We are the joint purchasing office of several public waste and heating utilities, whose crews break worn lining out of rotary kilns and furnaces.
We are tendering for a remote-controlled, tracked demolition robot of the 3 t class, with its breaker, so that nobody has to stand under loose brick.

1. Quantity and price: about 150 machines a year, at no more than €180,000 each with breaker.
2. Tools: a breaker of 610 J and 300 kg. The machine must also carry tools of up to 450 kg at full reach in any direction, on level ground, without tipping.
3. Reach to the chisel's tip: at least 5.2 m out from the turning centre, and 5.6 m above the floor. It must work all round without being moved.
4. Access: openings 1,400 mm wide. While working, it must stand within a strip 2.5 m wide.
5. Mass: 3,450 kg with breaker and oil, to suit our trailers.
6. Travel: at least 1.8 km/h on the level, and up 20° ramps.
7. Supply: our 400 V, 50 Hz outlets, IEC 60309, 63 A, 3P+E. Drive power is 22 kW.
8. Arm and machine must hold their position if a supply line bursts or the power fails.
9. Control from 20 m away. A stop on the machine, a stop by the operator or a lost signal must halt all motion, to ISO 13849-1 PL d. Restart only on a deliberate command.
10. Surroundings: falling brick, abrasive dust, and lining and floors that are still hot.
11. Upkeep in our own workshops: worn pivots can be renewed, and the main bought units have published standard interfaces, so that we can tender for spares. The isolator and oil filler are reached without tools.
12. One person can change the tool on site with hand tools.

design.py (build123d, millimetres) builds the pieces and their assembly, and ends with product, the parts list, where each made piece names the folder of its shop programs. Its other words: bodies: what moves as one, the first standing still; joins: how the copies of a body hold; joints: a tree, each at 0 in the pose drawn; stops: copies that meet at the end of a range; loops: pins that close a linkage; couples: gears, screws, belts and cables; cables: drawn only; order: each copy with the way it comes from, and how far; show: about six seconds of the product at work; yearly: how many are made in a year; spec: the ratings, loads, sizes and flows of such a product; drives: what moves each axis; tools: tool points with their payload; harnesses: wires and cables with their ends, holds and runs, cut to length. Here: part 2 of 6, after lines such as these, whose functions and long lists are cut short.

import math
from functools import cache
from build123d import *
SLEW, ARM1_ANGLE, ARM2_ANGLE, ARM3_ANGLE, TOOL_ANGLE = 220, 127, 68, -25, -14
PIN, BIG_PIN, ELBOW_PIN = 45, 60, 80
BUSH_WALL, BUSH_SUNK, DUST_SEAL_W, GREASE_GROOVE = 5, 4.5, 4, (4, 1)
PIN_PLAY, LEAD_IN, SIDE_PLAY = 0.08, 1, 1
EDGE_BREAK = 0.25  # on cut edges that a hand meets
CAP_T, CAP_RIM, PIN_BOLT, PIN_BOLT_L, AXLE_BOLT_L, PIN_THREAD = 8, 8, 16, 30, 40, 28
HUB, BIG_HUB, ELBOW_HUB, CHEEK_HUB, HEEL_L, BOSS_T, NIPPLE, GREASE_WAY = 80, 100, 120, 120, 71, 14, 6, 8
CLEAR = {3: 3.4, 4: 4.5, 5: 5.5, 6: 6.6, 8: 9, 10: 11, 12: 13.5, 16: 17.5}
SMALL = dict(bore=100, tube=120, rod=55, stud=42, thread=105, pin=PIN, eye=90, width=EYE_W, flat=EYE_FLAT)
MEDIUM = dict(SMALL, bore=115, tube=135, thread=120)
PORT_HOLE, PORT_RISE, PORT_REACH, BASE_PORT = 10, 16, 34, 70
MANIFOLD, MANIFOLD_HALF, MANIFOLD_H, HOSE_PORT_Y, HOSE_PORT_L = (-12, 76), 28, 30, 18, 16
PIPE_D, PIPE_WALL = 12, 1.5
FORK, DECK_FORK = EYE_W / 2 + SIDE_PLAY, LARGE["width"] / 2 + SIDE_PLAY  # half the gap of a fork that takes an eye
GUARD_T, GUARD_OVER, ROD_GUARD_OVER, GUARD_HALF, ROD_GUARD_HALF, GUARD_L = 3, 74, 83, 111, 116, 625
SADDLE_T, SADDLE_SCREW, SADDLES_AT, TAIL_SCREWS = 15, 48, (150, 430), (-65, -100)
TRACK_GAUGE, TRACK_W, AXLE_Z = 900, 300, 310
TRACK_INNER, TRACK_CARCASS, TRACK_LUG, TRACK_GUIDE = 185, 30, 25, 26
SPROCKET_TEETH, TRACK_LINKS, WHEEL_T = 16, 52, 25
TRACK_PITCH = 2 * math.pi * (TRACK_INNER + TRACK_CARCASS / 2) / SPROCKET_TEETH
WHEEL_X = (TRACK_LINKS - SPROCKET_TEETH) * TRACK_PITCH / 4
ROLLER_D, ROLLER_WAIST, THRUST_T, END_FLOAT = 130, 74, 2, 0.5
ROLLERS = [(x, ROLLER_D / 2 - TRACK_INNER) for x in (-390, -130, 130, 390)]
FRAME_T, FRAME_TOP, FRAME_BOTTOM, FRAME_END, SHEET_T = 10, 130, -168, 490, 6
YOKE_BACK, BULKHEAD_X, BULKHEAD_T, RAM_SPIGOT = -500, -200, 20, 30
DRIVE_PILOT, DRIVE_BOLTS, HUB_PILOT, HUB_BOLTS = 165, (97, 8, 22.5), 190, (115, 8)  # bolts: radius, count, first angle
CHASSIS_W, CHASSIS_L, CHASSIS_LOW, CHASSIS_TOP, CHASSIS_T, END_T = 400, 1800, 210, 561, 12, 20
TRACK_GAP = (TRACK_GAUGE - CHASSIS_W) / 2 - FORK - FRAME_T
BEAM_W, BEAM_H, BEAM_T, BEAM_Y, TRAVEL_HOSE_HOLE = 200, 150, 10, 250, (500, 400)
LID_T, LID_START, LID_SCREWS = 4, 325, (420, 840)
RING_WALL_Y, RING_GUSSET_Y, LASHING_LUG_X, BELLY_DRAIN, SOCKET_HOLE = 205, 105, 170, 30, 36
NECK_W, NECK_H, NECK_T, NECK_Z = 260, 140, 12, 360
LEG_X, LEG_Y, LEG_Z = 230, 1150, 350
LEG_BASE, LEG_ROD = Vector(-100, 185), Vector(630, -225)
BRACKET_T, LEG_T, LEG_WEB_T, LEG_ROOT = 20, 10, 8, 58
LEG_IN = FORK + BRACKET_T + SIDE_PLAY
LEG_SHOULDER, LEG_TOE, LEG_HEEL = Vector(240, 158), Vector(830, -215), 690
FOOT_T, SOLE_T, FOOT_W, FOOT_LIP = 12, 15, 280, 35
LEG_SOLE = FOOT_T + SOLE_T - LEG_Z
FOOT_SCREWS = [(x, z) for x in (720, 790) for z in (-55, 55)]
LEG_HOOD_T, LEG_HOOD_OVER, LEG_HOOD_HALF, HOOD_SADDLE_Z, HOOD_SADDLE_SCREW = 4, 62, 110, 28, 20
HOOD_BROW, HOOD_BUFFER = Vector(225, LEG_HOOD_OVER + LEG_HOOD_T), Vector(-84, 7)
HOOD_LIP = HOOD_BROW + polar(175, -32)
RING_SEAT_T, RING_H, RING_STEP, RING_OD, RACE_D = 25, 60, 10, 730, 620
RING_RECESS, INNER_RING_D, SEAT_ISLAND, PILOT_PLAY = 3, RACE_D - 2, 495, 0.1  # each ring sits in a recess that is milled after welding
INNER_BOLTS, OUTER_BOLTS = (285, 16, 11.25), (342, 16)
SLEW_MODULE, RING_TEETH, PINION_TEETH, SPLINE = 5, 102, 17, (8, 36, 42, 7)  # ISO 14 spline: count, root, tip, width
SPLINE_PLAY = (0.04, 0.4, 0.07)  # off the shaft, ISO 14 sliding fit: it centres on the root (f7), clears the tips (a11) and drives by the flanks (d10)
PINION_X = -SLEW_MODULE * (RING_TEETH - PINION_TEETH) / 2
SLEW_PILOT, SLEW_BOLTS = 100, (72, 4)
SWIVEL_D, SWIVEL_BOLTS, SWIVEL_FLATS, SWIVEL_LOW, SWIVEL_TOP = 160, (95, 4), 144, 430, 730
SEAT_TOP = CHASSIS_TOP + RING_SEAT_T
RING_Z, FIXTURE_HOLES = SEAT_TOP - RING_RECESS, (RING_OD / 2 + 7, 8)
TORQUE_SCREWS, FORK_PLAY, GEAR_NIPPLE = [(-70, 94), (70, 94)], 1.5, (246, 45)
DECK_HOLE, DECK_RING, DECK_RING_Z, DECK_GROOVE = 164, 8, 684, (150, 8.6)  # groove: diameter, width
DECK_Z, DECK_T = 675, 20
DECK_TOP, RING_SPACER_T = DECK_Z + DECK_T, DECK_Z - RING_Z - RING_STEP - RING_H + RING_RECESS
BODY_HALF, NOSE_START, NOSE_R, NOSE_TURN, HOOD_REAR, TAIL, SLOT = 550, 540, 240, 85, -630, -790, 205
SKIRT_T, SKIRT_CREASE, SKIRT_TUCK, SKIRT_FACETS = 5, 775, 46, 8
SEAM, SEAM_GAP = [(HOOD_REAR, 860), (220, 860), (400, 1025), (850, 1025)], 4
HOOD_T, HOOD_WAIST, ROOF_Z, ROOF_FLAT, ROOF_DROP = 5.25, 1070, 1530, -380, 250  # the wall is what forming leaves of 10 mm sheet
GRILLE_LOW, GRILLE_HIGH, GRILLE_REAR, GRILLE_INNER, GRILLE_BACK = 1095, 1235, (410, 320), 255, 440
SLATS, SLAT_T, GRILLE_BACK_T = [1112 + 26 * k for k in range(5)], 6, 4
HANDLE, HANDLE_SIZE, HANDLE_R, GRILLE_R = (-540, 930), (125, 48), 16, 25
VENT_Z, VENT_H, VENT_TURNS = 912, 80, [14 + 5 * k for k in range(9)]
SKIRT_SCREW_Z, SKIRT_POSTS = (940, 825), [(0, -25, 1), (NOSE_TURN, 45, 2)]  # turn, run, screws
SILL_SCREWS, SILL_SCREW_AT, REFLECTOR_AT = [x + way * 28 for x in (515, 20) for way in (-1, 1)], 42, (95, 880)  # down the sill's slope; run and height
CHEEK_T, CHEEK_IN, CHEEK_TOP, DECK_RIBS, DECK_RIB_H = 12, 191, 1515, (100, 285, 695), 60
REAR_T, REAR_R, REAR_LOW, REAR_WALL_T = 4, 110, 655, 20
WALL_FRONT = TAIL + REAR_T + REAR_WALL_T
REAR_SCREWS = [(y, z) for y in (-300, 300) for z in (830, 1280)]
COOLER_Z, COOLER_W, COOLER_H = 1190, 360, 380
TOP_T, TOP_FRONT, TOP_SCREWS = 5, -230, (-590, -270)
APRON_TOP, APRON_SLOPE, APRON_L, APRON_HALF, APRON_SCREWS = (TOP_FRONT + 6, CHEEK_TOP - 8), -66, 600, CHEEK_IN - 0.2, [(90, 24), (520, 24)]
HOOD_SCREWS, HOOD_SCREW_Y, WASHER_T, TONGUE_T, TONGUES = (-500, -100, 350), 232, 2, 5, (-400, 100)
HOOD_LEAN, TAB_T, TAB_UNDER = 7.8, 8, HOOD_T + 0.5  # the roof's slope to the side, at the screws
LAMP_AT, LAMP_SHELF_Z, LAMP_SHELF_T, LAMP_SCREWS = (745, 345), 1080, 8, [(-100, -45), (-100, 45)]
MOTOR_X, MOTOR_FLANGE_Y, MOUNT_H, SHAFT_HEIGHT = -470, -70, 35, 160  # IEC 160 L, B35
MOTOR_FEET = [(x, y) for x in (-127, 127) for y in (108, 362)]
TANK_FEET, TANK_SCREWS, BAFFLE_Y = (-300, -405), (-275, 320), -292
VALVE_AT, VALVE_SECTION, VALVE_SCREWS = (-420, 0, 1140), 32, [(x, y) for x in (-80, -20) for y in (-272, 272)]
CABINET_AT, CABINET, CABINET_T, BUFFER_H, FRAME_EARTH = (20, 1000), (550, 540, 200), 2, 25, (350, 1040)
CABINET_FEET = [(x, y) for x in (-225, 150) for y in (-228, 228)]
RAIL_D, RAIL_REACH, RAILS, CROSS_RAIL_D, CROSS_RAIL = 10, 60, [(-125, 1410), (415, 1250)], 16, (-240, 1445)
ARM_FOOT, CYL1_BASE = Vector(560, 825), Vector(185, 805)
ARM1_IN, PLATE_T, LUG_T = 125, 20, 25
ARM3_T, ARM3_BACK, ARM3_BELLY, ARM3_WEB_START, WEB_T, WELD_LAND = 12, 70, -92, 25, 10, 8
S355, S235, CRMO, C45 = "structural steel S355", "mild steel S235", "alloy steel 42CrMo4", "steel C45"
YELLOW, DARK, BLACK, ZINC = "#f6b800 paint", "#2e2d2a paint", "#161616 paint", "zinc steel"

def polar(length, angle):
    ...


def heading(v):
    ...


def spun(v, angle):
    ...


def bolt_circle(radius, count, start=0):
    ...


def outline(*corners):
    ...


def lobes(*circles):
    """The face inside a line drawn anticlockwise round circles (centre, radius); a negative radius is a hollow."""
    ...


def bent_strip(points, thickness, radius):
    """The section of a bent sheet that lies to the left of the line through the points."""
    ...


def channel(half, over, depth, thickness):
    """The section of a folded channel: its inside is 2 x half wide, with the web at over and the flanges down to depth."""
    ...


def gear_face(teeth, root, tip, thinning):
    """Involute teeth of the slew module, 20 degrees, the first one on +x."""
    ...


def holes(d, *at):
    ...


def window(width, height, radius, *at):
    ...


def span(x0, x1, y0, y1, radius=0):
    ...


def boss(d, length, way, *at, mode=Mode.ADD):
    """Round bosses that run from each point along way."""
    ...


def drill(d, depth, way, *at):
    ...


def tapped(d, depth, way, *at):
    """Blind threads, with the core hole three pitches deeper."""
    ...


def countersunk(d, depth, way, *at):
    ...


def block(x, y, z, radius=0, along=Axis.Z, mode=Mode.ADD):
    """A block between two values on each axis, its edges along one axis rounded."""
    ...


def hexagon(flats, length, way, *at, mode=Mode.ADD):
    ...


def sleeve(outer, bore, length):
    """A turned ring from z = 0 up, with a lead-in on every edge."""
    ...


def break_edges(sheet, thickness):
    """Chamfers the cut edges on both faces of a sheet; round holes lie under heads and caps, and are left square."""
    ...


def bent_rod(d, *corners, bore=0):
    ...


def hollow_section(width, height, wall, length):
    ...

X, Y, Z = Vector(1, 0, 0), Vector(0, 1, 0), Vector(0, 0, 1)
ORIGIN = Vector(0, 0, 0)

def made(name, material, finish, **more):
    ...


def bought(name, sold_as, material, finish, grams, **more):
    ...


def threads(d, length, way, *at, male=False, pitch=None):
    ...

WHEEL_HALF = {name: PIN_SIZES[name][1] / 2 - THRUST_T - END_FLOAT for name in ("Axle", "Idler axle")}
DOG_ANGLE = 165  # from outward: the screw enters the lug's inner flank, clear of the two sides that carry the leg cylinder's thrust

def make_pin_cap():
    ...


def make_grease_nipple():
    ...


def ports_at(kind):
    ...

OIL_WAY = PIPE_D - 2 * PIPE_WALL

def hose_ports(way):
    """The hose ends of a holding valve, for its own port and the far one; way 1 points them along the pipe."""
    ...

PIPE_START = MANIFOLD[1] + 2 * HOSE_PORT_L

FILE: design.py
def holding_valve(way):
    """Stands on the port that holds the load, and a steel pipe leads on to the far port. Each cartridge shuts its side in, leak-free, until pressure in the other hose opens it.
    The cartridges go in after welding; their ways are drawn open"""
    cartridges = (0, 58)
    with BuildPart() as p:
        block(MANIFOLD, (-MANIFOLD_HALF, MANIFOLD_HALF), (0, MANIFOLD_H), 3, Axis.X)
        boss(14, PIPE_START, X, Z * PORT_RISE)
        hexagon(17, HOSE_PORT_L, -X * way, *hose_ports(way))
        for side in (1, -1):
            hexagon(19, 8, Y * side, (cartridges[1], side * MANIFOLD_HALF, PORT_RISE))
        for port, x in zip(hose_ports(way), cartridges):
            drill(OIL_WAY, abs(port.X - x) + 6, -X * way, port)
            drill(OIL_WAY + 2, HOSE_PORT_Y + 12, Y * math.copysign(1, port.Y), (x, -math.copysign(6, port.Y), PORT_RISE))
        drill(PORT_HOLE, PORT_RISE, Z, ORIGIN)
        drill(OIL_WAY, PIPE_START, X, (cartridges[1], 0, PORT_RISE))
    return p.part


HOLDING_VALVE = "weld-on twin counterbalance valve G3/8, 60 l/min, set to 250 bar"


@bought("Front-fed holding valve", HOLDING_VALVE + ", ports ahead", S235, BLACK, 1100)
def make_front_fed_holding_valve():
    return holding_valve(1)


@bought("Rear-fed holding valve", HOLDING_VALVE + ", ports behind", S235, BLACK, 1100)
def make_rear_fed_holding_valve():
    return holding_valve(-1)


def pipe(kind):
    """From the holding valve to the far port's elbow."""
    base, head = ports_at(kind)
    with BuildPart() as p:
        boss(PIPE_D, head - PORT_REACH - base - PIPE_START, Z, ORIGIN)
        Hole(OIL_WAY / 2)
    return p.part


@made("Leg pipe", S235, BLACK)
def make_leg_pipe():
    return pipe("Leg")


@made("Arm 1 pipe", S235, BLACK)
def make_arm_1_pipe():
    return pipe("Arm 1")


@made("Arm 2 pipe", S235, BLACK)
def make_arm_2_pipe():
    return pipe("Arm 2")


@made("Arm 3 pipe", S235, BLACK)
def make_arm_3_pipe():
    return pipe("Arm 3")


@made("Tilt pipe", S235, BLACK)
def make_tilt_pipe():
    return pipe("Tilt")


def barrel_saddle(size):
    with BuildPart() as p:
        with BuildSketch():
            add(span(-SADDLE_SCREW - 14, SADDLE_SCREW + 14, 40, GUARD_OVER, 3))
            holes(size["tube"], ORIGIN)
        extrude(amount=SADDLE_T / 2, both=True)
        tapped(8, 16, -Y, (-SADDLE_SCREW, GUARD_OVER), (SADDLE_SCREW, GUARD_OVER))
    return p.part


@made("Small saddle", S355, BLACK)
def make_small_saddle():
    return barrel_saddle(SMALL)


@made("Medium saddle", S355, BLACK)
def make_medium_saddle():
    return barrel_saddle(MEDIUM)


@made("Eye saddle", S355, BLACK)
def make_eye_saddle():
    """Reaches back from the rod's eye, over the gland, to carry the rod guard."""
    end = TAIL_SCREWS[1] - 14
    with BuildPart() as p:
        with BuildSketch():
            add(outline((-34, 25), (0, 25), (0, 47), (-42, ROD_GUARD_OVER, 10), (end, ROD_GUARD_OVER), (end, 70), (-50, 70, 6), (-46, 36)))
            holes(SMALL["eye"], ORIGIN)
        extrude(amount=SADDLE_T / 2, both=True)
        drill(8, 15, -Y, *((x, ROD_GUARD_OVER) for x in TAIL_SCREWS))
    return p.part


@made("Barrel guard", S235, DARK)
def make_barrel_guard():
    with BuildPart() as p:
        with BuildSketch(Plane.ZY):
            add(channel(GUARD_HALF, GUARD_OVER, -45, GUARD_T))
        extrude(amount=GUARD_L, both=True)
        with BuildSketch():
            add(lobes(((90, 80), 0), ((90, 58), 0), (ORIGIN, 42), ((110, -22), 0), ((GUARD_L - 15, -7), 15), ((GUARD_L, 80), 0)))
            holes(PIN + 2 * CAP_RIM + 3, ORIGIN)
        extrude(amount=2 * GUARD_HALF, both=True, mode=Mode.INTERSECT)
        drill(CLEAR[8], GUARD_T, Y, *((x, GUARD_OVER, z) for x in SADDLES_AT for z in (-SADDLE_SCREW, SADDLE_SCREW)))
        break_edges(p, GUARD_T)
    return p.part


def rod_guard(length):
    """Slides over the barrel guard."""
    with BuildPart() as p:
        with BuildSketch(Plane.ZY):
            add(channel(ROD_GUARD_HALF, ROD_GUARD_OVER, -55, GUARD_T))
        extrude(amount=length, both=True)
        with BuildSketch():
            add(lobes(((-length, 90), 0), ((15 - length, -7), 15), ((-130, -22), 0), (ORIGIN, 50), ((-50, 66), 0), ((-50, 90), 0)))
            holes(PIN + 2 * CAP_RIM + 3, ORIGIN)
        extrude(amount=2 * ROD_GUARD_HALF, both=True, mode=Mode.INTERSECT)
        drill(CLEAR[8], GUARD_T, Y, *((x, ROD_GUARD_OVER, z) for x in TAIL_SCREWS for z in (-SADDLE_SCREW, SADDLE_SCREW)))
    return p.part


@made("Arm 2 rod guard", S235, DARK)
def make_arm_2_rod_guard():
    with BuildPart() as p:
        add(rod_guard(735))
        split(bisect_by=Plane.YZ.offset(-50), keep=Keep.BOTTOM)  # no ears: the bosses of arm 1 stand there
        break_edges(p, GUARD_T)
    return p.part


@made("Arm 3 rod guard", S235, DARK)
def make_arm_3_rod_guard():
    with BuildPart() as p:
        add(rod_guard(660))
        break_edges(p, GUARD_T)
    return p.part


# ======== Chassis: a welded box with a neck and a bracket at each end

@made("Chassis side", S355, DARK)
def make_chassis_side():
    with BuildPart() as p:
        with BuildSketch(Plane.YZ):
            add(span(END_T - CHASSIS_L / 2, CHASSIS_L / 2 - END_T, CHASSIS_LOW, CHASSIS_TOP))
            window(190, 110, 40, TRAVEL_HOSE_HOLE)
        extrude(amount=CHASSIS_T / 2, both=True)
        tapped(6, 14, -Z, *((0, way * y, CHASSIS_TOP) for y in LID_SCREWS for way in (-1, 1)))
    return p.part


@made("Chassis end", S355, DARK)
def make_chassis_end():
    with BuildPart() as p:
        with BuildSketch(Plane.XZ):
            add(span(-CHASSIS_W / 2, CHASSIS_W / 2, CHASSIS_LOW, CHASSIS_TOP))
            window(NECK_W - 60, NECK_H - 40, 25, (0, NECK_Z))
        extrude(amount=END_T / 2, both=True)
    return p.part


@made("Belly plate", S355, DARK)
def make_belly_plate():
    with BuildPart() as p:
        with BuildSketch(Plane.XY.offset(CHASSIS_LOW)):
            RectangleRounded(CHASSIS_W + 24, CHASSIS_L + 24, 12)
            window(220, 300, 80, ORIGIN)  # reaches the swivel's fittings
            holes(BELLY_DRAIN, (0, -700), (0, 700))
            holes(SOCKET_HOLE, *(at for at in bolt_circle(*INNER_BOLTS) if abs(at.X) < CHASSIS_W / 2))  # a socket reaches the slewing ring's bolts
        extrude(amount=-SHEET_T)
    return p.part


@made("Ring seat", S355, DARK)
def make_ring_seat():
    with BuildPart() as p:
        with BuildSketch(Plane.XY.offset(CHASSIS_TOP)):
            Circle(RACE_D / 2 + 10)
            holes(SWIVEL_D + 1, ORIGIN)
            holes(CLEAR[16], *bolt_circle(*INNER_BOLTS))
            holes(10, *bolt_circle(*SWIVEL_BOLTS))
            holes(25, *bolt_circle(150, 4, 45))  # drains
        extrude(amount=RING_SEAT_T)
        with BuildSketch(Plane.XY.offset(RING_Z)):
            Circle((INNER_RING_D + PILOT_PLAY) / 2)
            holes(SEAT_ISLAND, ORIGIN)
        extrude(amount=RING_RECESS, mode=Mode.SUBTRACT)
    return p.part


@made("Ring wall", S355, DARK)
def make_ring_wall():
    """Carries the ring seat from one chassis side to the other."""
    with BuildPart() as p:
        with BuildSketch(Plane.XZ):
            add(span(CHASSIS_T - CHASSIS_W / 2, CHASSIS_W / 2 - CHASSIS_T, 345, CHASSIS_TOP))
            window(200, 105, 40, (0, 465))  # for the hoses
        extrude(amount=FRAME_T / 2, both=True)
    return p.part


@made("Ring gusset", S355, DARK)
def make_ring_gusset():
    with BuildPart() as p:
        with BuildSketch(Plane.XZ):
            add(outline((0, 0), (0, -150), (15, -150), (92, -15), (92, 0)))
        extrude(amount=CHASSIS_T / 2, both=True)
    return p.part


@made("Lashing lug", S355, DARK)
def make_lashing_lug():
    """For tying down and lifting: 25 kN each."""
    with BuildPart() as p:
        with BuildSketch(Plane.YZ):
            add(lobes(((0, -60), 0), ((50, 0), 45), ((0, 60), 0)))
            holes(40, (50, 0))
        extrude(amount=PLATE_T / 2, both=True)
    return p.part


@made("Chassis lid", S235, DARK)
def make_chassis_lid():
    with BuildPart() as p:
        with BuildSketch(Plane.XY.offset(CHASSIS_TOP)):
            add(span(-CHASSIS_W / 2 - 8, CHASSIS_W / 2 + 8, LID_START, CHASSIS_L / 2, 10))
            holes(CLEAR[6], *((way * (CHASSIS_W - CHASSIS_T) / 2, y) for y in LID_SCREWS for way in (-1, 1)))
        extrude(amount=LID_T)
    return p.part


@made("Neck", S355, DARK)
def make_neck():
    return hollow_section(NECK_W, NECK_H, NECK_T, LEG_Y - FORK - BRACKET_T - CHASSIS_L / 2)


@made("Cross beam", S355, DARK)
def make_cross_beam():
    return hollow_section(BEAM_W, BEAM_H, BEAM_T, TRACK_GAP)


@made("Bracket face", S355, DARK)
def make_bracket_face():
    base = (LEG_X + LEG_BASE.X, LEG_Z + LEG_BASE.Y)
    with BuildPart() as p:
        with BuildSketch(Plane.XZ):  # the notch lets the leg hoods swing
            add(lobes(((-LEG_X, LEG_Z), 65), ((LEG_X, LEG_Z), 65), (base, 45), ((58, 520), -20), ((-58, 520), -20), ((-base[0], base[1]), 45)))
            holes(HUB + 0.4, (-LEG_X, LEG_Z), (LEG_X, LEG_Z))
            holes(PIN, base, (-base[0], base[1]))
        extrude(amount=BRACKET_T / 2, both=True)
    return p.part


@made("Bracket back", S355, DARK)
def make_bracket_back():
    with BuildPart() as p:
        add(make_bracket_face())
        with BuildSketch(Plane.XZ):
            with Locations((0, NECK_Z)):
                RectangleRounded(NECK_W - 60, NECK_H - 40, 25)
        extrude(amount=BRACKET_T, both=True, mode=Mode.SUBTRACT)
        along = polar(1, DOG_ANGLE)
        for way in (-1, 1):  # set screws lock the pins
            drill(10, 46, Vector(way * along.X, 0, along.Y), (way * (LEG_X + LEG_BASE.X), 0, LEG_Z + LEG_BASE.Y))
    return p.part


@made("Bracket floor", S355, DARK)
def make_bracket_floor():
    with BuildPart() as p:
        with BuildSketch(Plane.XY.offset(NECK_Z - NECK_H / 2)):
            Rectangle(2 * LEG_X - 110, 2 * FORK)
            holes(30, ORIGIN)
        extrude(amount=CHASSIS_T)
        break_edges(p, CHASSIS_T)
    return p.part


# ======== Track unit: x toward the sprocket, y up from the axles, z outward

@made("Track frame outer", S355, DARK)
def make_track_frame_outer():
    with BuildPart() as p:
        with BuildSketch():
            add(lobes(((-FRAME_END, FRAME_BOTTOM), 0), ((FRAME_END, FRAME_BOTTOM), 0), ((FRAME_END, FRAME_TOP), 0), ((-FRAME_END, FRAME_TOP), 0), ((-WHEEL_X, 0), 80)))
            holes(CLEAR[PIN_BOLT], *ROLLERS)
            add(span(-WHEEL_X - 35, -WHEEL_X + 60, -23, 23, 22), mode=Mode.SUBTRACT)  # the idler's axle slides here
            window(100, 70, 30, (BULKHEAD_X + 105, 0))  # for the grease gun
        extrude(amount=FRAME_T / 2, both=True)
    return p.part


@made("Track frame inner", S355, DARK)
def make_track_frame_inner():
    with BuildPart() as p:
        add(make_track_frame_outer())
        with BuildSketch():
            add(lobes(((FRAME_END, FRAME_BOTTOM), 0), ((WHEEL_X, 0), 128), ((FRAME_END, FRAME_TOP), 0)))
            holes(DRIVE_PILOT + 0.5, (WHEEL_X, 0))
            holes(CLEAR[12], *(X * WHEEL_X + at for at in bolt_circle(*DRIVE_BOLTS)))
        extrude(amount=FRAME_T / 2, both=True)
    return p.part


@made("Track frame top", S355, DARK)
def make_track_frame_top():
    with BuildPart() as p:
        with BuildSketch(Plane.XZ.offset(-FRAME_TOP)):
            RectangleRounded(2 * FRAME_END, 2 * (FORK + 2 * FRAME_T), 10)
        extrude(amount=-SHEET_T)
        break_edges(p, SHEET_T)
    return p.part


@made("Drive brace", S355, DARK)
def make_drive_brace():
    """One over the travel motor and one under it box the inner plate to the chassis; y runs inward from that plate."""
    with BuildPart() as p:
        with BuildSketch():
            add(outline((FRAME_END - 55, 0), (WHEEL_X + 35, 0), (WHEEL_X + 35, TRACK_GAP), (FRAME_END, TRACK_GAP)))
        extrude(amount=FRAME_T / 2, both=True)
    return p.part


def ram_plate(half):
    with BuildPart() as p:
        with BuildSketch(Plane.YZ):
            Rectangle(96, 2 * half)
            holes(RAM_SPIGOT + 0.5, ORIGIN)
        extrude(amount=BULKHEAD_T)
    return p.part


@made("Track bulkhead", S355, DARK)
def make_track_bulkhead():
    return ram_plate(FORK)


@made("Yoke back", S355, DARK)
def make_yoke_back():
    return ram_plate(FORK - SIDE_PLAY - FRAME_T)


@made("Yoke arm", S355, DARK)
def make_yoke_arm():
    with BuildPart() as p:
        with BuildSketch():
            add(lobes(((-WHEEL_X, 0), 48), ((YOKE_BACK + BULKHEAD_T, -48), 0), ((YOKE_BACK + BULKHEAD_T, 48), 0)))
            holes(CLEAR[PIN_BOLT], (-WHEEL_X, 0))
        extrude(amount=FRAME_T / 2, both=True)
    return p.part


@made("Idler wheel", S355, DARK)
def make_idler_wheel():
    with BuildPart() as p:
        with BuildSketch():
            Circle(TRACK_INNER)
            holes(HUB + 0.4, ORIGIN)
            holes(65, *bolt_circle(105, 6))
        extrude(amount=WHEEL_T / 2, both=True)
    return p.part


@made("Sprocket", "wear steel 450 HB", DARK)
def make_sprocket():
    tooth = ((TRACK_INNER, -5.5, 8), (TRACK_INNER + 25, -2.5, 5), (TRACK_INNER + 25, 2.5, 5), (TRACK_INNER, 5.5, 8))
    with BuildPart() as p:
        with BuildSketch():
            add(outline(*((*tuple(polar(r, a + 360 * k / SPROCKET_TEETH))[:2], blend) for k in range(SPROCKET_TEETH) for r, a, blend in tooth)))
            Circle(TRACK_INNER)
            holes(HUB_PILOT + 0.5, ORIGIN)
            holes(CLEAR[12], *bolt_circle(*HUB_BOLTS))
        extrude(amount=WHEEL_T / 2, both=True)
    return p.part


@made("Track roller", C45, DARK)
def make_track_roller():
    """Its two rims straddle the track's guide lugs."""
    width = 2 * WHEEL_HALF["Axle"]
    with BuildPart() as p:
        add(sleeve(ROLLER_D, PIN + 2 * BUSH_WALL, width))
        with BuildSketch(Plane.XZ):
            add(span(ROLLER_WAIST / 2, ROLLER_D, width / 2 - 40, width / 2 + 40))
        revolve(axis=Axis.Z, mode=Mode.SUBTRACT)
    return p.part


@bought("Thrust washer", "thrust washer 45 x 72 x 2, bronze", "phosphor bronze", "bronze", 43)
def make_thrust_washer():
    with BuildPart() as p:
        boss(72, THRUST_T, -Z, ORIGIN)
        Hole(PIN / 2 + 0.1)
    return p.part


@made("Idler guide", S355, ZINC)
def make_idler_guide():
    """Bolted onto the yoke, it slides in the frame's slot; the bolt's head lies in its recess."""
    neck = FRAME_T + 2 * SIDE_PLAY
    with BuildPart() as p:
        add(sleeve(PIN, CLEAR[PIN_BOLT], neck + CAP_T))
        add(Pos(0, 0, neck) * make_pin_cap())
        drill(35, neck, Z, Z * CAP_T)
    return p.part


def track_links():
    """The place of each link on the track's inner face, x pointing outward."""
    half = [Pos(WHEEL_X, 0) * Rot(0, 0, 360 * k / SPROCKET_TEETH - 90) for k in range(SPROCKET_TEETH // 2)]
    half += [Pos(WHEEL_X - k * TRACK_PITCH, 0) * Rot(0, 0, 90) for k in range((TRACK_LINKS - SPROCKET_TEETH) // 2)]
    return [Rot(0, 0, turn) * link * Pos(TRACK_INNER, 0) for turn in (0, 180) for link in half]


@bought("Track", "rubber track belt 300 x 78.5 x 52, steel cords and forged cores", "rubber", "#2b2825 rubber", 115000)
def make_track():
    links, crown = track_links(), TRACK_CARCASS + TRACK_LUG
    with BuildPart() as p:
        with BuildSketch():
            SlotCenterToCenter(2 * WHEEL_X, 2 * (TRACK_INNER + TRACK_CARCASS))
            SlotCenterToCenter(2 * WHEEL_X, 2 * TRACK_INNER, mode=Mode.SUBTRACT)
        extrude(amount=TRACK_W / 2, both=True)
        for first, way in enumerate((1, -1)):
            with BuildSketch(Plane.XY.offset(way * 20)):  # tread bars, staggered
                add([link * outline((20, -42), (crown, -28), (crown, 28), (20, 42)) for link in links[first::2]])
            extrude(amount=way * (TRACK_W / 2 - 20))
            with BuildSketch(Plane.XY.offset(way * 17)):  # guide lugs
                add([link * outline((-TRACK_GUIDE, -9), (4, -20), (4, 20), (-TRACK_GUIDE, 9)) for link in links])
            extrude(amount=way * 20)
        with BuildSketch():  # pockets for the sprocket's teeth
            add([link * span(-5, TRACK_CARCASS + 5, -24, 24) for link in links])
        extrude(amount=15, both=True, mode=Mode.SUBTRACT)
    return p.part


@bought("Track tensioner", "grease ram track tensioner with recoil spring, 30 kN", "steel", BLACK, 9000)
def make_track_tensioner():
    start = YOKE_BACK + BULKHEAD_T
    with BuildPart() as p:
        boss(RAM_SPIGOT, BULKHEAD_X - start + 30, X, X * (start - 15))
        boss(50, 70, X, X * start)
        boss(90, BULKHEAD_X - start - 70, -X, X * BULKHEAD_X)
        boss(14, 70, X, X * BULKHEAD_X)  # grease valve
    return p.part


TRAVEL_DRIVE = "hydraulic travel motor 18 cm3 with planetary gearbox 53:1 and parking brake"
TRAVEL_PORTS, TRAVEL_DRAIN = [Vector(-60, y, -175) for y in (16, -16)], Vector(-50, 46, -175)


@bought("Travel motor", TRAVEL_DRIVE, "cast iron", BLACK, 24000, threads=threads(12, 20, Z, *(at - Z * FORK for at in bolt_circle(*DRIVE_BOLTS))))
def make_travel_motor():
    with BuildPart() as p:
        boss(220, 20, Z, -Z * FORK)
        boss(DRIVE_PILOT, 60, -Z, -Z * FORK)
        boss(150, 125, -Z, -Z * FORK)
        boss(120, 130, Z, -Z * FORK)  # the spindle that carries the hub
        drill(12, 20, Z, *(at - Z * FORK for at in bolt_circle(*DRIVE_BOLTS)))
        drill(20, 20, -X, *TRAVEL_PORTS, TRAVEL_DRAIN)
    return p.part


@bought("Travel hub", TRAVEL_DRIVE, "cast iron", BLACK, 21000, threads=threads(12, 20, -Z, *(at - Z * WHEEL_T / 2 for at in bolt_circle(*HUB_BOLTS))))
def make_travel_hub():
    with BuildPart() as p:
        boss(HUB_PILOT, 165, Z, Z * (20.5 - FORK))
        chamfer(p.edges().group_by(Axis.Z)[-1], 10)
        boss(260, 20, -Z, -Z * WHEEL_T / 2)
        drill(120.1, 130.5, Z, -Z * FORK)
        drill(12, 20, -Z, *(at - Z * WHEEL_T / 2 for at in bolt_circle(*HUB_BOLTS)))
    return p.part


# ======== Outrigger

@made("Leg side", S355, YELLOW)
def make_leg_side():
    with BuildPart() as p:
        with BuildSketch():
            add(lobes((ORIGIN, LEG_ROOT), ((LEG_HEEL, LEG_SOLE), 0), ((120, 75), 0)))
            add(outline((LEG_HEEL, LEG_SOLE), (LEG_TOE.X, LEG_SOLE), (LEG_TOE.X, LEG_TOE.Y, 20 + LEG_WEB_T), (LEG_SHOULDER.X, LEG_SHOULDER.Y, 20), (120, 75)))
            holes(PIN, ORIGIN, LEG_ROD)
        extrude(amount=LEG_T / 2, both=True)
    return p.part


@made("Leg back", S355, YELLOW)
def make_leg_back():
    with BuildPart() as p:
        with BuildSketch():
            add(bent_strip([(LEG_TOE.X, LEG_SOLE), LEG_TOE, LEG_SHOULDER + polar(170, heading(LEG_TOE - LEG_SHOULDER))], LEG_WEB_T, 20))
        extrude(amount=LEG_IN, both=True)
        break_edges(p, LEG_WEB_T)
    return p.part


@made("Leg belly", S355, YELLOW)
def make_leg_belly():
    with BuildPart() as p:
        with BuildSketch(Plane.XZ):
            add(span(110, 590, -LEG_IN, LEG_IN))
        extrude(amount=LEG_WEB_T)
        break_edges(p, LEG_WEB_T)
    return p.part


@made("Leg sole", S355, YELLOW)
def make_leg_sole():
    with BuildPart() as p:
        with BuildSketch(Plane.XZ.offset(-LEG_SOLE)):
            add(span(LEG_HEEL - 10, LEG_TOE.X, -LEG_IN - 2 * LEG_T, LEG_IN + 2 * LEG_T, 8))
            holes(12, *FOOT_SCREWS)
        extrude(amount=SOLE_T)
    return p.part


@made("Foot", S235, YELLOW)
def make_foot():
    heel = Vector(LEG_HEEL - 25, -LEG_Z)
    with BuildPart() as p:
        with BuildSketch():
            add(bent_strip([heel + polar(115, 155), heel, (LEG_TOE.X + FOOT_LIP, -LEG_Z)], FOOT_T, 20))
        extrude(amount=FOOT_W / 2, both=True)
        break_edges(p, FOOT_T)
        countersunk(12, FOOT_T, Y, *((x, -LEG_Z, z) for x, z in FOOT_SCREWS))
    return p.part


LASHING_EYE = (10, (-22, 0), (-22, 36, 15), (22, 36, 15), (22, 0))


@made("Lashing eye", S235, YELLOW)
def make_lashing_eye():
    return bent_rod(*LASHING_EYE)


@made("Hood saddle", S355, BLACK)
def make_hood_saddle():
    with BuildPart() as p:
        with BuildSketch():
            add(span(-HOOD_SADDLE_SCREW - 12, HOOD_SADDLE_SCREW + 12, 25, LEG_HOOD_OVER, 3))
            holes(SMALL["eye"], ORIGIN)
        extrude(amount=SADDLE_T / 2, both=True)
        tapped(8, 14, -Y, (-HOOD_SADDLE_SCREW, LEG_HOOD_OVER), (HOOD_SADDLE_SCREW, LEG_HOOD_OVER))
    return p.part


LEG_HOOD_SCREWS = [(x, z) for x in (-HOOD_SADDLE_SCREW, HOOD_SADDLE_SCREW) for z in (-HOOD_SADDLE_Z, HOOD_SADDLE_Z)]


@made("Leg hood", S235, YELLOW)
def make_leg_hood():
    """Swings with the cylinder; drawn from the cylinder's base pin."""
    with BuildPart() as p:
        with BuildSketch():
            add(bent_strip([HOOD_LIP, HOOD_BROW, (-HOOD_SADDLE_SCREW - 14, HOOD_BROW.Y)], LEG_HOOD_T, 2 * LEG_HOOD_T))
        extrude(amount=LEG_HOOD_HALF, both=True)
        break_edges(p, LEG_HOOD_T)
        drill(CLEAR[8], LEG_HOOD_T, Y, *((x, LEG_HOOD_OVER, z) for x, z in LEG_HOOD_SCREWS))
    return p.part


@made("Leg hood flank", S235, YELLOW)
def make_leg_hood_flank():
    with BuildPart() as p:
        with BuildSketch():
            add(outline((-104, HOOD_BROW.Y, 15), (-98, -10, 20), (48, -24, 10), (88, -116, 10), (125, -134, 10), (280, -132, 10),
                        HOOD_LIP, (HOOD_BROW.X, HOOD_BROW.Y, 3 * LEG_HOOD_T)))
            holes(CLEAR[8], HOOD_BUFFER)
        extrude(amount=LEG_HOOD_T / 2, both=True)
        break_edges(p, LEG_HOOD_T)
    return p.part


@bought("Hood buffer", "glide buffer 20 x 12 with M8 thread, polyamide", "PA6", "black plastic", 5, threads=threads(8, 9, -Z, ORIGIN))
def make_hood_buffer():
    """Keeps the flank's tail off the bracket."""
    with BuildPart() as p:
        boss(20, 12, -Z, ORIGIN)
        chamfer(p.edges().group_by(Axis.Z)[0], 3)
        drill(8, 9, -Z, ORIGIN)
    return p.part


# ======== Slew ring, drive and swivel

SLEW_RING = "four-point ball slewing ring bearing 730, hardened internal gear m5 z102, sealed"


@bought("Slew inner ring", SLEW_RING, "steel", "blackened steel", 41000, threads=threads(16, 40, Z, *bolt_circle(*INNER_BOLTS)))
def make_slew_inner_ring():
    pitch_r = SLEW_MODULE * RING_TEETH / 2
    with BuildPart() as p:
        with BuildSketch():
            Circle(INNER_RING_D / 2)
            add(Rot(0, 0, SLEW) * gear_face(RING_TEETH, pitch_r - 0.7 * SLEW_MODULE, pitch_r + 1.25 * SLEW_MODULE, -0.4), mode=Mode.SUBTRACT)
            holes(16, *bolt_circle(*INNER_BOLTS))
        extrude(amount=RING_H)
        with Locations(Z * (RING_H + RING_STEP - 20) / 2):
            add(sleeve(RACE_D + 14, RACE_D - 10, 20))  # the row of balls
    return p.part


@bought("Slew outer ring", SLEW_RING, "steel", BLACK, 50000)
def make_slew_outer_ring():
    with BuildPart() as p:
        add(sleeve(RING_OD, RACE_D, RING_H))
        drill(RACE_D + 15, 20.2, Z, Z * (RING_H - RING_STEP - 20.2) / 2)
        drill(CLEAR[16], RING_H, Z, *bolt_circle(*OUTER_BOLTS))
        add([Plane(way * (RING_OD / 2 - 0.5) + Z * (RING_H - RING_STEP) / 2, z_dir=way) * make_grease_nipple() for way in bolt_circle(1, 8)])
    return p.part


PINION_L, PINION_RECESS, PINION_BACKLASH = 85, (52, 14), 0.3


def spline_teeth(tip_play=0, flank_play=0):
    """The corners of the spline's teeth, from root to root."""
    count, root, tip, width = SPLINE
    half = (width - flank_play) / 2
    low, high = (math.sqrt(d ** 2 / 4 - half ** 2) for d in (root - 1, tip - tip_play))
    return [spun(Vector(x, y), 360 * k / count) for k in range(count) for x, y in ((low, -half), (high, -half), (high, half), (low, half))]


@made("Slew pinion", CRMO, "steel")
def make_slew_pinion():
    pitch_r = SLEW_MODULE * PINION_TEETH / 2
    with BuildPart() as p:
        with BuildSketch():
            add(gear_face(PINION_TEETH, pitch_r - 1.25 * SLEW_MODULE, pitch_r + SLEW_MODULE, PINION_BACKLASH))
            holes(SPLINE[1], ORIGIN)
            add(outline(*spline_teeth()), mode=Mode.SUBTRACT)
        extrude(amount=PINION_L)
        drill(*PINION_RECESS, Z, ORIGIN)
    return p.part


@bought("Pinion washer", "shaft end washer 8.4 x 48 x 4, hardened", "steel", ZINC, 55)
def make_pinion_washer():
    return sleeve(48, 8.4, 4)


SLEW_MOTOR = "orbital hydraulic motor 500 cm3, splined shaft, with spring-applied disc brake and relief valves"
PINION_Z = SEAT_TOP + 3
SLEW_FACE = DECK_TOP - PINION_Z
SLEW_PORTS = [Vector(0, y, SLEW_FACE + 265) for y in (-20, 20)]


@bought("Slew motor", SLEW_MOTOR, "cast iron", BLACK, 24000)
def make_slew_motor():
    with BuildPart() as p:
        block((-66, 66), (-66, 66), (SLEW_FACE, SLEW_FACE + 16), 14)
        boss(SLEW_PILOT - 0.1, DECK_T, -Z, Z * SLEW_FACE)
        boss(120, 95, Z, Z * SLEW_FACE)  # brake
        block((-54, 54), (-54, 54), (SLEW_FACE + 95, SLEW_FACE + 245), 42)
        hexagon(19, 20, -Z, *SLEW_PORTS)
        drill(CLEAR[12], 16, Z, *(at + Z * SLEW_FACE for at in bolt_circle(*SLEW_BOLTS, 45)))
        drill(50.1, DECK_T + 81, Z, Z * (SLEW_FACE - DECK_T))
    return p.part


@bought("Slew motor shaft", SLEW_MOTOR, "steel", "steel", 2300, threads=threads(8, 22, Z, Z * PINION_RECESS[1]))
def make_slew_motor_shaft():
    with BuildPart() as p:
        with BuildSketch(Plane.XY.offset(PINION_L)):
            Circle((SPLINE[1] - SPLINE_PLAY[0]) / 2)
            add(outline(*spline_teeth(*SPLINE_PLAY[1:])))
        extrude(amount=PINION_RECESS[1] - PINION_L)
        boss(50, SLEW_FACE + 80 - PINION_L, Z, Z * PINION_L)
        drill(8, 22, Z, Z * PINION_RECESS[1])
    return p.part


SWIVEL = "hydraulic swivel joint, 12 passages G3/8 and a drain, 250 bar"
SWIVEL_UPPER = [[Vector(x, 22 * k - 55, SWIVEL_TOP + 20) for x in (-30, 0)] for k in range(6)]
SWIVEL_LOWER = {name: [Vector(side * x, end * 55, z) for x in (14, 42)] for name, side, end, z in (
    ("front left leg", -1, -1, 455), ("rear left leg", -1, 1, 455), ("left track", -1, 1, 500),
    ("right track", 1, 1, 500), ("front right leg", 1, -1, 455), ("rear right leg", 1, 1, 455))}
SWIVEL_DRAIN, SWIVEL_DRAINS = Vector(30, -44, SWIVEL_TOP + 20), [Vector(side * 28, 55, 530) for side in (-1, 1)]


@bought("Swivel body", SWIVEL, "cast iron", BLACK, 17000)
def make_swivel_body():
    with BuildPart() as p:
        boss(SWIVEL_D, DECK_Z - SWIVEL_LOW, Z, Z * SWIVEL_LOW)
        boss(SWIVEL_D + 56, 15, Z, Z * SEAT_TOP)
        drill(CLEAR[10], 15, Z, *(at + Z * SEAT_TOP for at in bolt_circle(*SWIVEL_BOLTS)))
        drill(100.1, 141, -Z, Z * DECK_Z)
        drill(110.2, 10.2, Z, Z * (DECK_Z - 60.1))
        for ports in SWIVEL_LOWER.values():
            drill(20, 40, Y * math.copysign(1, ports[0].Y), *ports)
        drill(20, 40, Y, *SWIVEL_DRAINS)
    return p.part

@bought("Swivel spindle", SWIVEL, "steel", ZINC, 15000)
def make_swivel_spindle():
    with BuildPart() as p:
        boss(SWIVEL_D, SWIVEL_TOP - DECK_Z - 1, -Z, Z * SWIVEL_TOP)
        for way in (-1, 1):  # two flats for the torque fork
            block(sorted((way * SWIVEL_FLATS / 2, way * SWIVEL_D)), (-SWIVEL_D, SWIVEL_D), (DECK_TOP - 4, SWIVEL_TOP), mode=Mode.SUBTRACT)
        boss(100, 141, -Z, Z * (DECK_Z + 1))
        boss(110, 10, Z, Z * (DECK_Z - 60))  # thrust collar
        with BuildSketch(Plane.XZ):  # the deck ring's groove
            add(span(DECK_GROOVE[0] / 2, SWIVEL_D, DECK_RING_Z - DECK_GROOVE[1] / 2, DECK_RING_Z + DECK_GROOVE[1] / 2))
        revolve(axis=Axis.Z, mode=Mode.SUBTRACT)
        hexagon(17, 20, -Z, SWIVEL_DRAIN, *(port for ports in SWIVEL_UPPER for port in ports))
    return p.part


@bought("Deck ring", "O-ring 150 x 8, NBR 50", "rubber NBR", "black rubber", 31)
def make_deck_ring():
    """Between spindle and deck, it keeps grit out of the slew gear."""
    with BuildPart() as p:
        Torus((DECK_GROOVE[0] + DECK_RING) / 2, DECK_RING / 2)
    return p.part


@made("Torque fork", S355, DARK)
def make_torque_fork():
    """Takes the swivel's spindle round by its flats, and leaves it free to float every other way."""
    with BuildPart() as p:
        with BuildSketch(Plane.XY.offset(DECK_TOP)):
            add(span(-92, 92, -95, 112, 8))
            add(Face(Wire.make_circle(SWIVEL_D / 2 + FORK_PLAY)) & span(-SWIVEL_FLATS / 2 - FORK_PLAY, SWIVEL_FLATS / 2 + FORK_PLAY, -SWIVEL_D, SWIVEL_D), mode=Mode.SUBTRACT)
            holes(CLEAR[10], *TORQUE_SCREWS)
        extrude(amount=WEB_T)
    return p.part


# ======== The body's skin

def plan(turn, run=0, inset=0):
    """A point of the body's left outline: turn degrees round the nose, then run along the tangent."""
    return Vector(NOSE_START, BODY_HALF - NOSE_R) + polar(NOSE_R - inset, 90 - turn) + polar(run, -turn)


def run_to(y, inset=0):
    return (plan(NOSE_TURN, 0, inset).Y - y) / math.sin(math.radians(NOSE_TURN))


def roof(x):
    return ROOF_Z - ROOF_DROP * (max(x - ROOF_FLAT, 0) / (NOSE_START + NOSE_R - ROOF_FLAT)) ** 1.9


@cache
def skin(inset):
    """The left hood as a solid: sections that rise from the outline to the roof, full at the rear and rounder at the nose."""
    feet = [plan(0, -run) for run in range(1260, 0, -90)] + [plan(NOSE_TURN * k / 4) for k in range(5)]
    feet += [plan(NOSE_TURN, run_to(0) * k / 4) for k in (1, 2, 3, 4)]
    net = []
    for k, foot in enumerate(feet):
        s = k / (len(feet) - 1)
        crown, fullness = Vector(feet[0].X + 1800 * s - 680 * s ** 2.4, 0), 3.2 - 1.2 * s ** 2
        row = [foot + Z * z for z in range(HOOD_WAIST - 320, HOOD_WAIST, 80)]
        for way in (polar(1, angle) for angle in range(0, 90, 9)):
            way *= (way.X ** fullness + way.Y ** fullness) ** (-1 / fullness)
            at = crown + (foot - crown) * way.X
            row.append(at + Z * (HOOD_WAIST + (roof(at.X) - HOOD_WAIST) * way.Y))
        net.append(row)
    sections = []
    for k, row in enumerate(net):
        points = []
        for j, at in enumerate(row):
            along = X if k == 0 else -Y if k == len(net) - 1 else net[k + 1][j] - net[k - 1][j]
            points.append(at + along.cross(row[min(j + 1, len(row) - 1)] - row[max(j - 1, 0)]).normalized() * inset)
        heel = Vector(points[-1].X, points[-1].Y, points[0].Z)
        curve = Edge.make_spline(points, parameters=list(range(len(points))))
        sections.append(Wire([curve, Edge.make_line(points[-1], heel), Edge.make_line(heel, points[0])]))
    return Solid.make_loft(sections)


@cache
def hood_seats(side):
    """Where the hood's screws stand on the skin, z pointing out of it."""
    hits = [max(skin(0).find_intersection_points(Axis((x, HOOD_SCREW_Y, 0), Z)), key=lambda hit: hit[0].Z) for x in HOOD_SCREWS]
    hits = [(Vector(at.X, side * at.Y, at.Z), Vector(up.X, 0, up.Z).normalized() + Y * side * math.tan(math.radians(HOOD_LEAN))) for at, up in hits]
    return [Plane(at, x_dir=Y.cross(normal), z_dir=normal) for at, normal in hits]


def other_hand(piece):
    with BuildPart() as p:
        add(piece.mirror(Plane.XZ))
    return p.part


HOOD_OUTLINE = [SEAM[0], (*SEAM[1], 40), (*SEAM[2], 40), SEAM[3], (SEAM[3][0], ROOF_Z + 50), (HOOD_REAR, ROOF_Z + 50)]
GRILLE_OUTLINE = [(GRILLE_REAR[0], GRILLE_LOW, 12), (SEAM[3][0], GRILLE_LOW), (SEAM[3][0], GRILLE_HIGH), (GRILLE_REAR[1], GRILLE_HIGH, 12)]


@made("Left hood", "ABS V0", "#f6b800 plastic")
def make_left_hood():
    with BuildPart() as opening:
        with BuildSketch(Plane.XZ):
            add(outline(*GRILLE_OUTLINE))
        extrude(amount=-2 * BODY_HALF)
        with BuildSketch(Plane.YZ):
            add(span(GRILLE_INNER, 2 * BODY_HALF, GRILLE_LOW, GRILLE_HIGH, GRILLE_R))
        extrude(amount=SEAM[3][0], mode=Mode.INTERSECT)
    with BuildPart() as p:
        with BuildSketch(Plane.XZ.offset(-SLOT)):
            add(outline(*HOOD_OUTLINE))
            window(*HANDLE_SIZE, HANDLE_R, HANDLE)
        extrude(amount=-BODY_HALF)
        add(opening.part, mode=Mode.SUBTRACT)
        add(skin(0), mode=Mode.INTERSECT)
        add(skin(HOOD_T), mode=Mode.SUBTRACT)
        for seat in hood_seats(1):
            drill(CLEAR[8], 3 * HOOD_T, -seat.z_dir, seat.origin + seat.z_dir * HOOD_T)
    return p.part


@made("Right hood", "ABS V0", "#f6b800 plastic")
def make_right_hood():
    return other_hand(make_left_hood())


@made("Hood tongue", "ABS V0", "#f6b800 plastic")
def make_hood_tongue():
    """Glued inside the hood; it drops behind the skirt"""
    with BuildPart() as p:
        with BuildSketch(Plane.XZ):
            RectangleRounded(90, 70, 10)
        extrude(amount=TONGUE_T)
    return p.part


@made("Hood tab", S235, DARK)
def make_hood_tab():
    """An angle: one flange lies on the cheek, the other under the hood."""
    lean = math.radians(HOOD_LEAN)
    corner = X * ((CHEEK_IN + CHEEK_T - HOOD_SCREW_Y) / math.cos(lean) + TAB_UNDER * math.tan(lean))
    with BuildPart() as p:
        with BuildSketch(Plane.YZ):
            add(bent_strip([X * 14, corner, corner + polar(50, HOOD_LEAN - 90)], TAB_T, 1.5 * TAB_T))
        extrude(amount=14, both=True)
        drill(8, TAB_T, -Z, ORIGIN)
    return p.part


@bought("Cover washer", "large washer ISO 7093, 8.4 x 24 x 2", "steel", "blackened steel", 6)
def make_cover_washer():
    with BuildPart() as p:
        boss(24, WASHER_T, Z, ORIGIN)
        Hole(4.2)
    return p.part


@bought("Hood screw", "flat knurled thumb screw DIN 653 M8 x 16", "steel", "blackened steel", 38, threads=threads(8, 16, -Z, ORIGIN, male=True))
def make_hood_screw():
    """The hoods come off without a tool, for the main switch and the oil filler."""
    with BuildPart() as p:
        boss(30, 6, Z, ORIGIN)
        chamfer(p.edges().group_by(Axis.Z)[-1], 0.6)
        boss(8, 16, -Z, ORIGIN)
    return p.part


@bought("Hood handle", "recessed pull handle 125 x 48, glued in", "ABS", "black plastic", 55)
def make_hood_handle():
    with BuildPart() as p:
        with BuildSketch():
            RectangleRounded(HANDLE_SIZE[0] + 10, HANDLE_SIZE[1] + 10, 21)
        extrude(amount=2)
        with BuildSketch():
            RectangleRounded(HANDLE_SIZE[0] - 0.4, HANDLE_SIZE[1] - 0.4, HANDLE_R)
        extrude(amount=-20)
        with BuildSketch(Plane.XY.offset(2)):
            RectangleRounded(HANDLE_SIZE[0] - 5, HANDLE_SIZE[1] - 5, 14)
        extrude(amount=-20, mode=Mode.SUBTRACT)
    return p.part


@cache
def tail_skin(inset):
    """The rear cover as a solid, drafted 4 degrees; it runs 20 past its rim."""
    half, low, high = BODY_HALF - inset, REAR_LOW + inset, ROOF_Z - 4 - inset
    with BuildPart() as p:
        with BuildSketch(Plane.YZ.offset(HOOD_REAR + 20)):
            add(outline((-half, low, 140 - inset), (half, low, 140 - inset), (half, high, 350 - inset), (-half, high, 350 - inset)))
        extrude(amount=HOOD_REAR + 20 - TAIL - inset, dir=-X, taper=4)
        fillet(p.edges().group_by(Axis.X)[0], REAR_R - inset)
    return p.part


REAR_SLOTS, REAR_SLOT = [(0, COOLER_Z + 32 * k) for k in range(-4, 5)], (300, 18)


@made("Rear cover", "ABS V0", "#2e2d2a plastic")
def make_rear_cover():
    with BuildPart() as p:
        add(tail_skin(0))
        split(bisect_by=Plane.YZ.offset(HOOD_REAR - SEAM_GAP), keep=Keep.BOTTOM)
        add(tail_skin(REAR_T), mode=Mode.SUBTRACT)
        with BuildSketch(Plane.YZ.offset(TAIL)):  # the cooler's outlet
            with Locations(*REAR_SLOTS):
                SlotOverall(*REAR_SLOT)
        extrude(amount=REAR_T, mode=Mode.SUBTRACT)
        drill(CLEAR[8], REAR_T, X, *((TAIL, *at) for at in REAR_SCREWS))
    return p.part


@made("Left skirt", S235, DARK)
def make_left_skirt():
    corner = plan(0, NOSE_R * math.tan(math.radians(NOSE_TURN / 2)))
    seam = [(x, z - SEAM_GAP) for x, z in SEAM]
    with BuildPart() as p:
        with BuildSketch(Plane.XY.offset(SKIRT_CREASE)):
            add(bent_strip([plan(NOSE_TURN, run_to(SLOT)), corner, (HOOD_REAR, BODY_HALF)], SKIRT_T, NOSE_R - SKIRT_T))
        extrude(amount=seam[2][1] - SKIRT_CREASE)
        with BuildSketch(Plane.XZ):
            add(outline(seam[0], (*seam[1], 40), (*seam[2], 40), (NOSE_START, seam[2][1]), (NOSE_START, ROOF_Z), (HOOD_REAR, ROOF_Z)))
        extrude(amount=-BODY_HALF, mode=Mode.SUBTRACT)
        for turn in VENT_TURNS:
            with BuildSketch(Plane(plan(turn) + Z * VENT_Z, x_dir=Z, z_dir=polar(1, 90 - turn))):
                with GridLocations(VENT_H / 3 + 2, 0, 3, 1):
                    Rectangle(VENT_H / 3 - 4, 15)
            extrude(amount=2 * SKIRT_T, both=True, mode=Mode.SUBTRACT)
        for turn, run, count in SKIRT_POSTS:
            drill(CLEAR[10], SKIRT_T, polar(-1, 90 - turn), *(plan(turn, run) + Z * z for z in SKIRT_SCREW_Z[:count]))
        break_edges(p, SKIRT_T)
    return p.part


@made("Right skirt", S235, DARK)
def make_right_skirt():
    return other_hand(make_left_skirt())


SILL_DOWN = Vector(0, -SKIRT_TUCK, DECK_Z - SKIRT_CREASE).normalized()
SILL_OUT = X.cross(SILL_DOWN)
SILL_SEAT = Vector(0, BODY_HALF, SKIRT_CREASE + SKIRT_T * SILL_OUT.Z) + SILL_DOWN * SILL_SCREW_AT


@made("Left sill", S235, DARK)
def make_left_sill():
    """The skirt's tucked-in foot. Its corner is bumped round in small bends on the brake"""
    step = NOSE_TURN / SKIRT_FACETS
    up = Vector(-SKIRT_TUCK, SKIRT_CREASE - DECK_Z).normalized()
    across = Vector(up.Y, -up.X) * SKIRT_T
    top, low = Vector(0, SKIRT_CREASE - across.Y), Vector(SKIRT_TUCK, DECK_Z - across.Y)
    down, inward = -up * EDGE_BREAK, across.normalized() * EDGE_BREAK
    top += up * inward.Y / up.Y  # the broken edge butts against the skirt
    section = [top + down, top + inward, top + across - inward, top + across + down,
               low + across - down, low + across - inward, low + inward, low - down]  # inset and height
    stations = [[plan(0, HOOD_REAR - NOSE_START, at.X) + Z * at.Y for at in section]]
    stations += [[plan(k * step, (NOSE_R - at.X) * math.tan(math.radians(step / 2)), at.X) + Z * at.Y for at in section] for k in range(SKIRT_FACETS)]
    stations += [[plan(NOSE_TURN, run_to(SLOT, SKIRT_TUCK + SKIRT_T), at.X) + Z * at.Y for at in section]]
    with BuildPart() as p:
        walls = [Face(Wire.make_polygon([a[k - 1], a[k], b[k], b[k - 1]])) for a, b in zip(stations, stations[1:]) for k in range(len(section))]
        add(Solid(Shell(walls + [Face(Wire.make_polygon(stations[k])) for k in (0, -1)])))
        ends = [face for face in p.faces() if len(face.edges()) == len(section)]
        chamfer([edge for face in ends for edge in face.edges() if edge.length > 2 * SKIRT_T], EDGE_BREAK)
        drill(CLEAR[10], SKIRT_T, -SILL_OUT, *(SILL_SEAT + X * x for x in SILL_SCREWS))
    return p.part


@made("Right sill", S235, DARK)
def make_right_sill():
    return other_hand(make_left_sill())


@made("Skirt post", S355, DARK)
def make_skirt_post():
    """Stands on the deck; y is measured from the skirt's inner face."""
    top = SKIRT_SCREW_Z[0] + 20
    with BuildPart() as p:
        with BuildSketch(Plane.YZ):
            add(outline((-95, DECK_TOP), (-48, DECK_TOP), (0, SKIRT_CREASE + 15), (0, top), (-50, top, 10)))
        extrude(amount=PLATE_T / 2, both=True)
        tapped(10, 20, -Y, *(Z * z for z in SKIRT_SCREW_Z))
    return p.part


@made("Sill tab", S235, DARK)
def make_sill_tab():
    """An angle: one flange lies on the deck, the other behind the sill"""
    seat = SILL_SEAT - SILL_OUT * SKIRT_T
    corner = seat + SILL_DOWN * (DECK_TOP - seat.Z) / SILL_DOWN.Z
    with BuildPart() as p:
        with BuildSketch(Plane.YZ):
            add(bent_strip([(at.Y, at.Z) for at in (corner - Y * 55, corner, seat - SILL_DOWN * 18)], TAB_T, 1.5 * TAB_T))
        extrude(amount=14, both=True)
        drill(10, TAB_T, -SILL_OUT, seat)
    return p.part


@bought("Reflector", "round front reflector 48, self-adhesive", "acrylic", "#e8e0d8 plastic", 10)
def make_reflector():
    with BuildPart() as p:
        boss(48, 6, Z, ORIGIN)
        fillet(p.edges().group_by(Axis.Z)[-1], 2)
    return p.part


# ======== Grille and lamp

@made("Lamp shelf", S235, BLACK)
def make_lamp_shelf():
    with BuildPart() as p:
        with BuildSketch():
            add(outline((500, CHEEK_IN + CHEEK_T), (760, CHEEK_IN + CHEEK_T), (760, BODY_HALF - 18, NOSE_R - 12), (GRILLE_REAR[1] - 5, BODY_HALF - 18, 8),
                        (GRILLE_REAR[1] - 5, GRILLE_BACK - 8), (500, GRILLE_BACK - 60, 30)))
            holes(8, *((LAMP_AT[0] + x, LAMP_AT[1] + y) for x, y in LAMP_SCREWS))
        extrude(amount=LAMP_SHELF_T / 2, both=True)
    return p.part


@made("Grille back", S235, BLACK)
def make_grille_back():
    with BuildPart() as p:
        with BuildSketch(Plane.XZ):
            add(outline((GRILLE_REAR[1] - 5, LAMP_SHELF_Z), (712, LAMP_SHELF_Z), (690, 1170, 150), (610, GRILLE_HIGH + 5), (GRILLE_REAR[1] - 5, GRILLE_HIGH + 5, 8)))
            window(90, 10, 4, *((x, z + 13) for x in (440, 550) for z in SLATS[:-1]))  # cooling air comes in here
        extrude(amount=GRILLE_BACK_T / 2, both=True)
        break_edges(p, GRILLE_BACK_T)
    return p.part


def slat(level):
    """Follows the hood's contour just inside the opening."""
    contour = skin(HOOD_T + 3).intersect(Pos(0, 0, SLATS[level] + SLAT_T / 2) * span(GRILLE_REAR[1], SEAM[3][0], GRILLE_BACK + 2, 2 * BODY_HALF))
    with BuildPart() as p:
        extrude(Pos(0, 0, -SLATS[level] - SLAT_T / 2) * contour.faces()[0], amount=SLAT_T / 2, both=True)
        break_edges(p, SLAT_T)
    return p.part


@made("Slat A", S235, DARK)
def make_slat_a():
    return slat(0)


@made("Slat B", S235, DARK)
def make_slat_b():
    return slat(1)


@made("Slat C", S235, DARK)
def make_slat_c():
    return slat(2)


@made("Slat D", S235, DARK)
def make_slat_d():
    return slat(3)


@made("Slat E", S235, DARK)
def make_slat_e():
    return slat(4)


HEADLAMP = "LED work lamp 24 V 30 W, IP67, with Deutsch socket"
LAMP_FACE = Plane((0, 0, 20), x_dir=Y, z_dir=(math.cos(math.radians(28)), 0, math.sin(math.radians(28))))
LAMP_SOCKET = Vector(-85, 0, 55)


@bought("Headlamp", HEADLAMP, "aluminium", BLACK, 750)
def make_headlamp():
    with BuildPart() as p:
        block((LAMP_SOCKET.X, 0), (-75, 65), (0, 125), 8)
        split(bisect_by=LAMP_FACE, keep=Keep.BOTTOM)
        block((-112, -70), (-60, 60), (0, 4), 8)
        drill(CLEAR[8], 4, Z, *LAMP_SCREWS)
    return p.part


@bought("Headlamp lens", HEADLAMP, "PC", "#eaf6ff plastic", 60)
def make_headlamp_lens():
    with BuildPart() as p:
        with BuildSketch(LAMP_FACE):
            add(span(-68, 58, 8, 112, 18))
        extrude(amount=4)
    return p.part


# ======== Upper frame

@made("Deck", S355, DARK)
def make_deck():
    half, nose, rear = BODY_HALF - SKIRT_TUCK - 6, NOSE_START + NOSE_R - SKIRT_TUCK - 6, HOOD_REAR + 2
    side = [(nose, half, nose - NOSE_START), (rear, half, 20), (rear, 230, 15), (-700, 230, 15)]
    with BuildPart() as p:
        with BuildSketch(Plane.XY.offset(DECK_Z)):
            add(outline(*side, *((x, -y, r) for x, y, r in side[::-1])))
            holes(DECK_HOLE, ORIGIN)
            holes(SLEW_PILOT, (PINION_X, 0))
            holes(NIPPLE, GEAR_NIPPLE)  # greases the slew teeth
            window(260, 300, 50, (540, 0))  # rubble in the arm's slot drops out here
            holes(12, *(X * PINION_X + at for at in bolt_circle(*SLEW_BOLTS, 45)), *((MOTOR_X + x, MOTOR_FLANGE_Y + y) for x, y in MOTOR_FEET))
            holes(10, *TORQUE_SCREWS, *((x, y) for x in TANK_SCREWS for y in TANK_FEET))
        extrude(amount=DECK_T)
    return p.part


@made("Ring spacer", S355, DARK)
def make_ring_spacer():
    with BuildPart() as p:
        with BuildSketch(Plane.XY.offset(DECK_Z)):
            Circle(RING_OD / 2 + 14)
            holes(CLEAR[5], *bolt_circle(*FIXTURE_HOLES))
            holes(RACE_D + 4, ORIGIN)
            holes(16, *bolt_circle(*OUTER_BOLTS))
        extrude(amount=-RING_SPACER_T)
        drill(RING_OD + PILOT_PLAY, RING_RECESS, Z, Z * (DECK_Z - RING_SPACER_T))
    return p.part


@made("Cheek", S355, DARK)
def make_cheek():
    """One wall of the arm's slot; it arches over the motor and carries valves, cabinet, hoods and rear wall."""
    with BuildPart() as p:
        with BuildSketch(Plane.XZ):
            add(outline((-280, DECK_TOP), (725, DECK_TOP), (775, 790, 40), (778, 1150, 220), (610, 1320, 500), (250, 1450, 1800), (TOP_FRONT + 100, CHEEK_TOP, 1000),
                        (HOOD_REAR, CHEEK_TOP), (-715, 1490, 80), (WALL_FRONT, 1395), (WALL_FRONT, 790), (-700, DECK_TOP), (-660, DECK_TOP),
                        (-660, 1080, 150), (-280, 1080, 150)))
            add(span(-590, -190, VALVE_AT[2] - WEB_T, 1420, 25), mode=Mode.SUBTRACT)
            holes(BIG_PIN, ARM_FOOT)
            holes(CLEAR[8], CROSS_RAIL)
            holes(6, FRAME_EARTH)
            holes(90, CYL1_BASE)  # lets the pin of cylinder 1 through
            holes(50, *((WALL_FRONT + port.X, COOLER_Z + port.Z) for port in COOLER_PORTS))
            holes(8, *((CABINET_AT[0] - x, CABINET_AT[1] + y) for x, y in CABINET_FEET))
            holes(8, *(Vector(APRON_TOP) + spun(Vector(at), APRON_SLOPE) for at in APRON_SCREWS))
        extrude(amount=CHEEK_T / 2, both=True)
        tapped(6, 14, -Z, *((x, 0, CHEEK_TOP) for x in TOP_SCREWS))
    return p.part


@made("Deck lug", S355, DARK)
def make_deck_lug():
    rear, front, top = DECK_RIBS[0] + PLATE_T, DECK_RIBS[1], DECK_TOP + DECK_RIB_H
    with BuildPart() as p:
        with BuildSketch():
            add(lobes(((rear, top), 0), ((rear, DECK_TOP), 0), ((front, DECK_TOP), 0), ((front, top), 0), (CYL1_BASE, 60)))
            holes(BIG_PIN, CYL1_BASE)
        extrude(amount=LUG_T / 2, both=True)
    return p.part


@made("Deck rib", S355, DARK)
def make_deck_rib():
    """Two lead the pull of cylinder 1 from its lugs into the cheeks; the third closes the nose."""
    with BuildPart() as p:
        with BuildSketch(Plane.YZ):
            add(span(-CHEEK_IN, CHEEK_IN, DECK_TOP, DECK_TOP + DECK_RIB_H))
            holes(24, *((y, DECK_TOP) for y in (-150, 0, 150)))  # drains
        extrude(amount=PLATE_T)
    return p.part
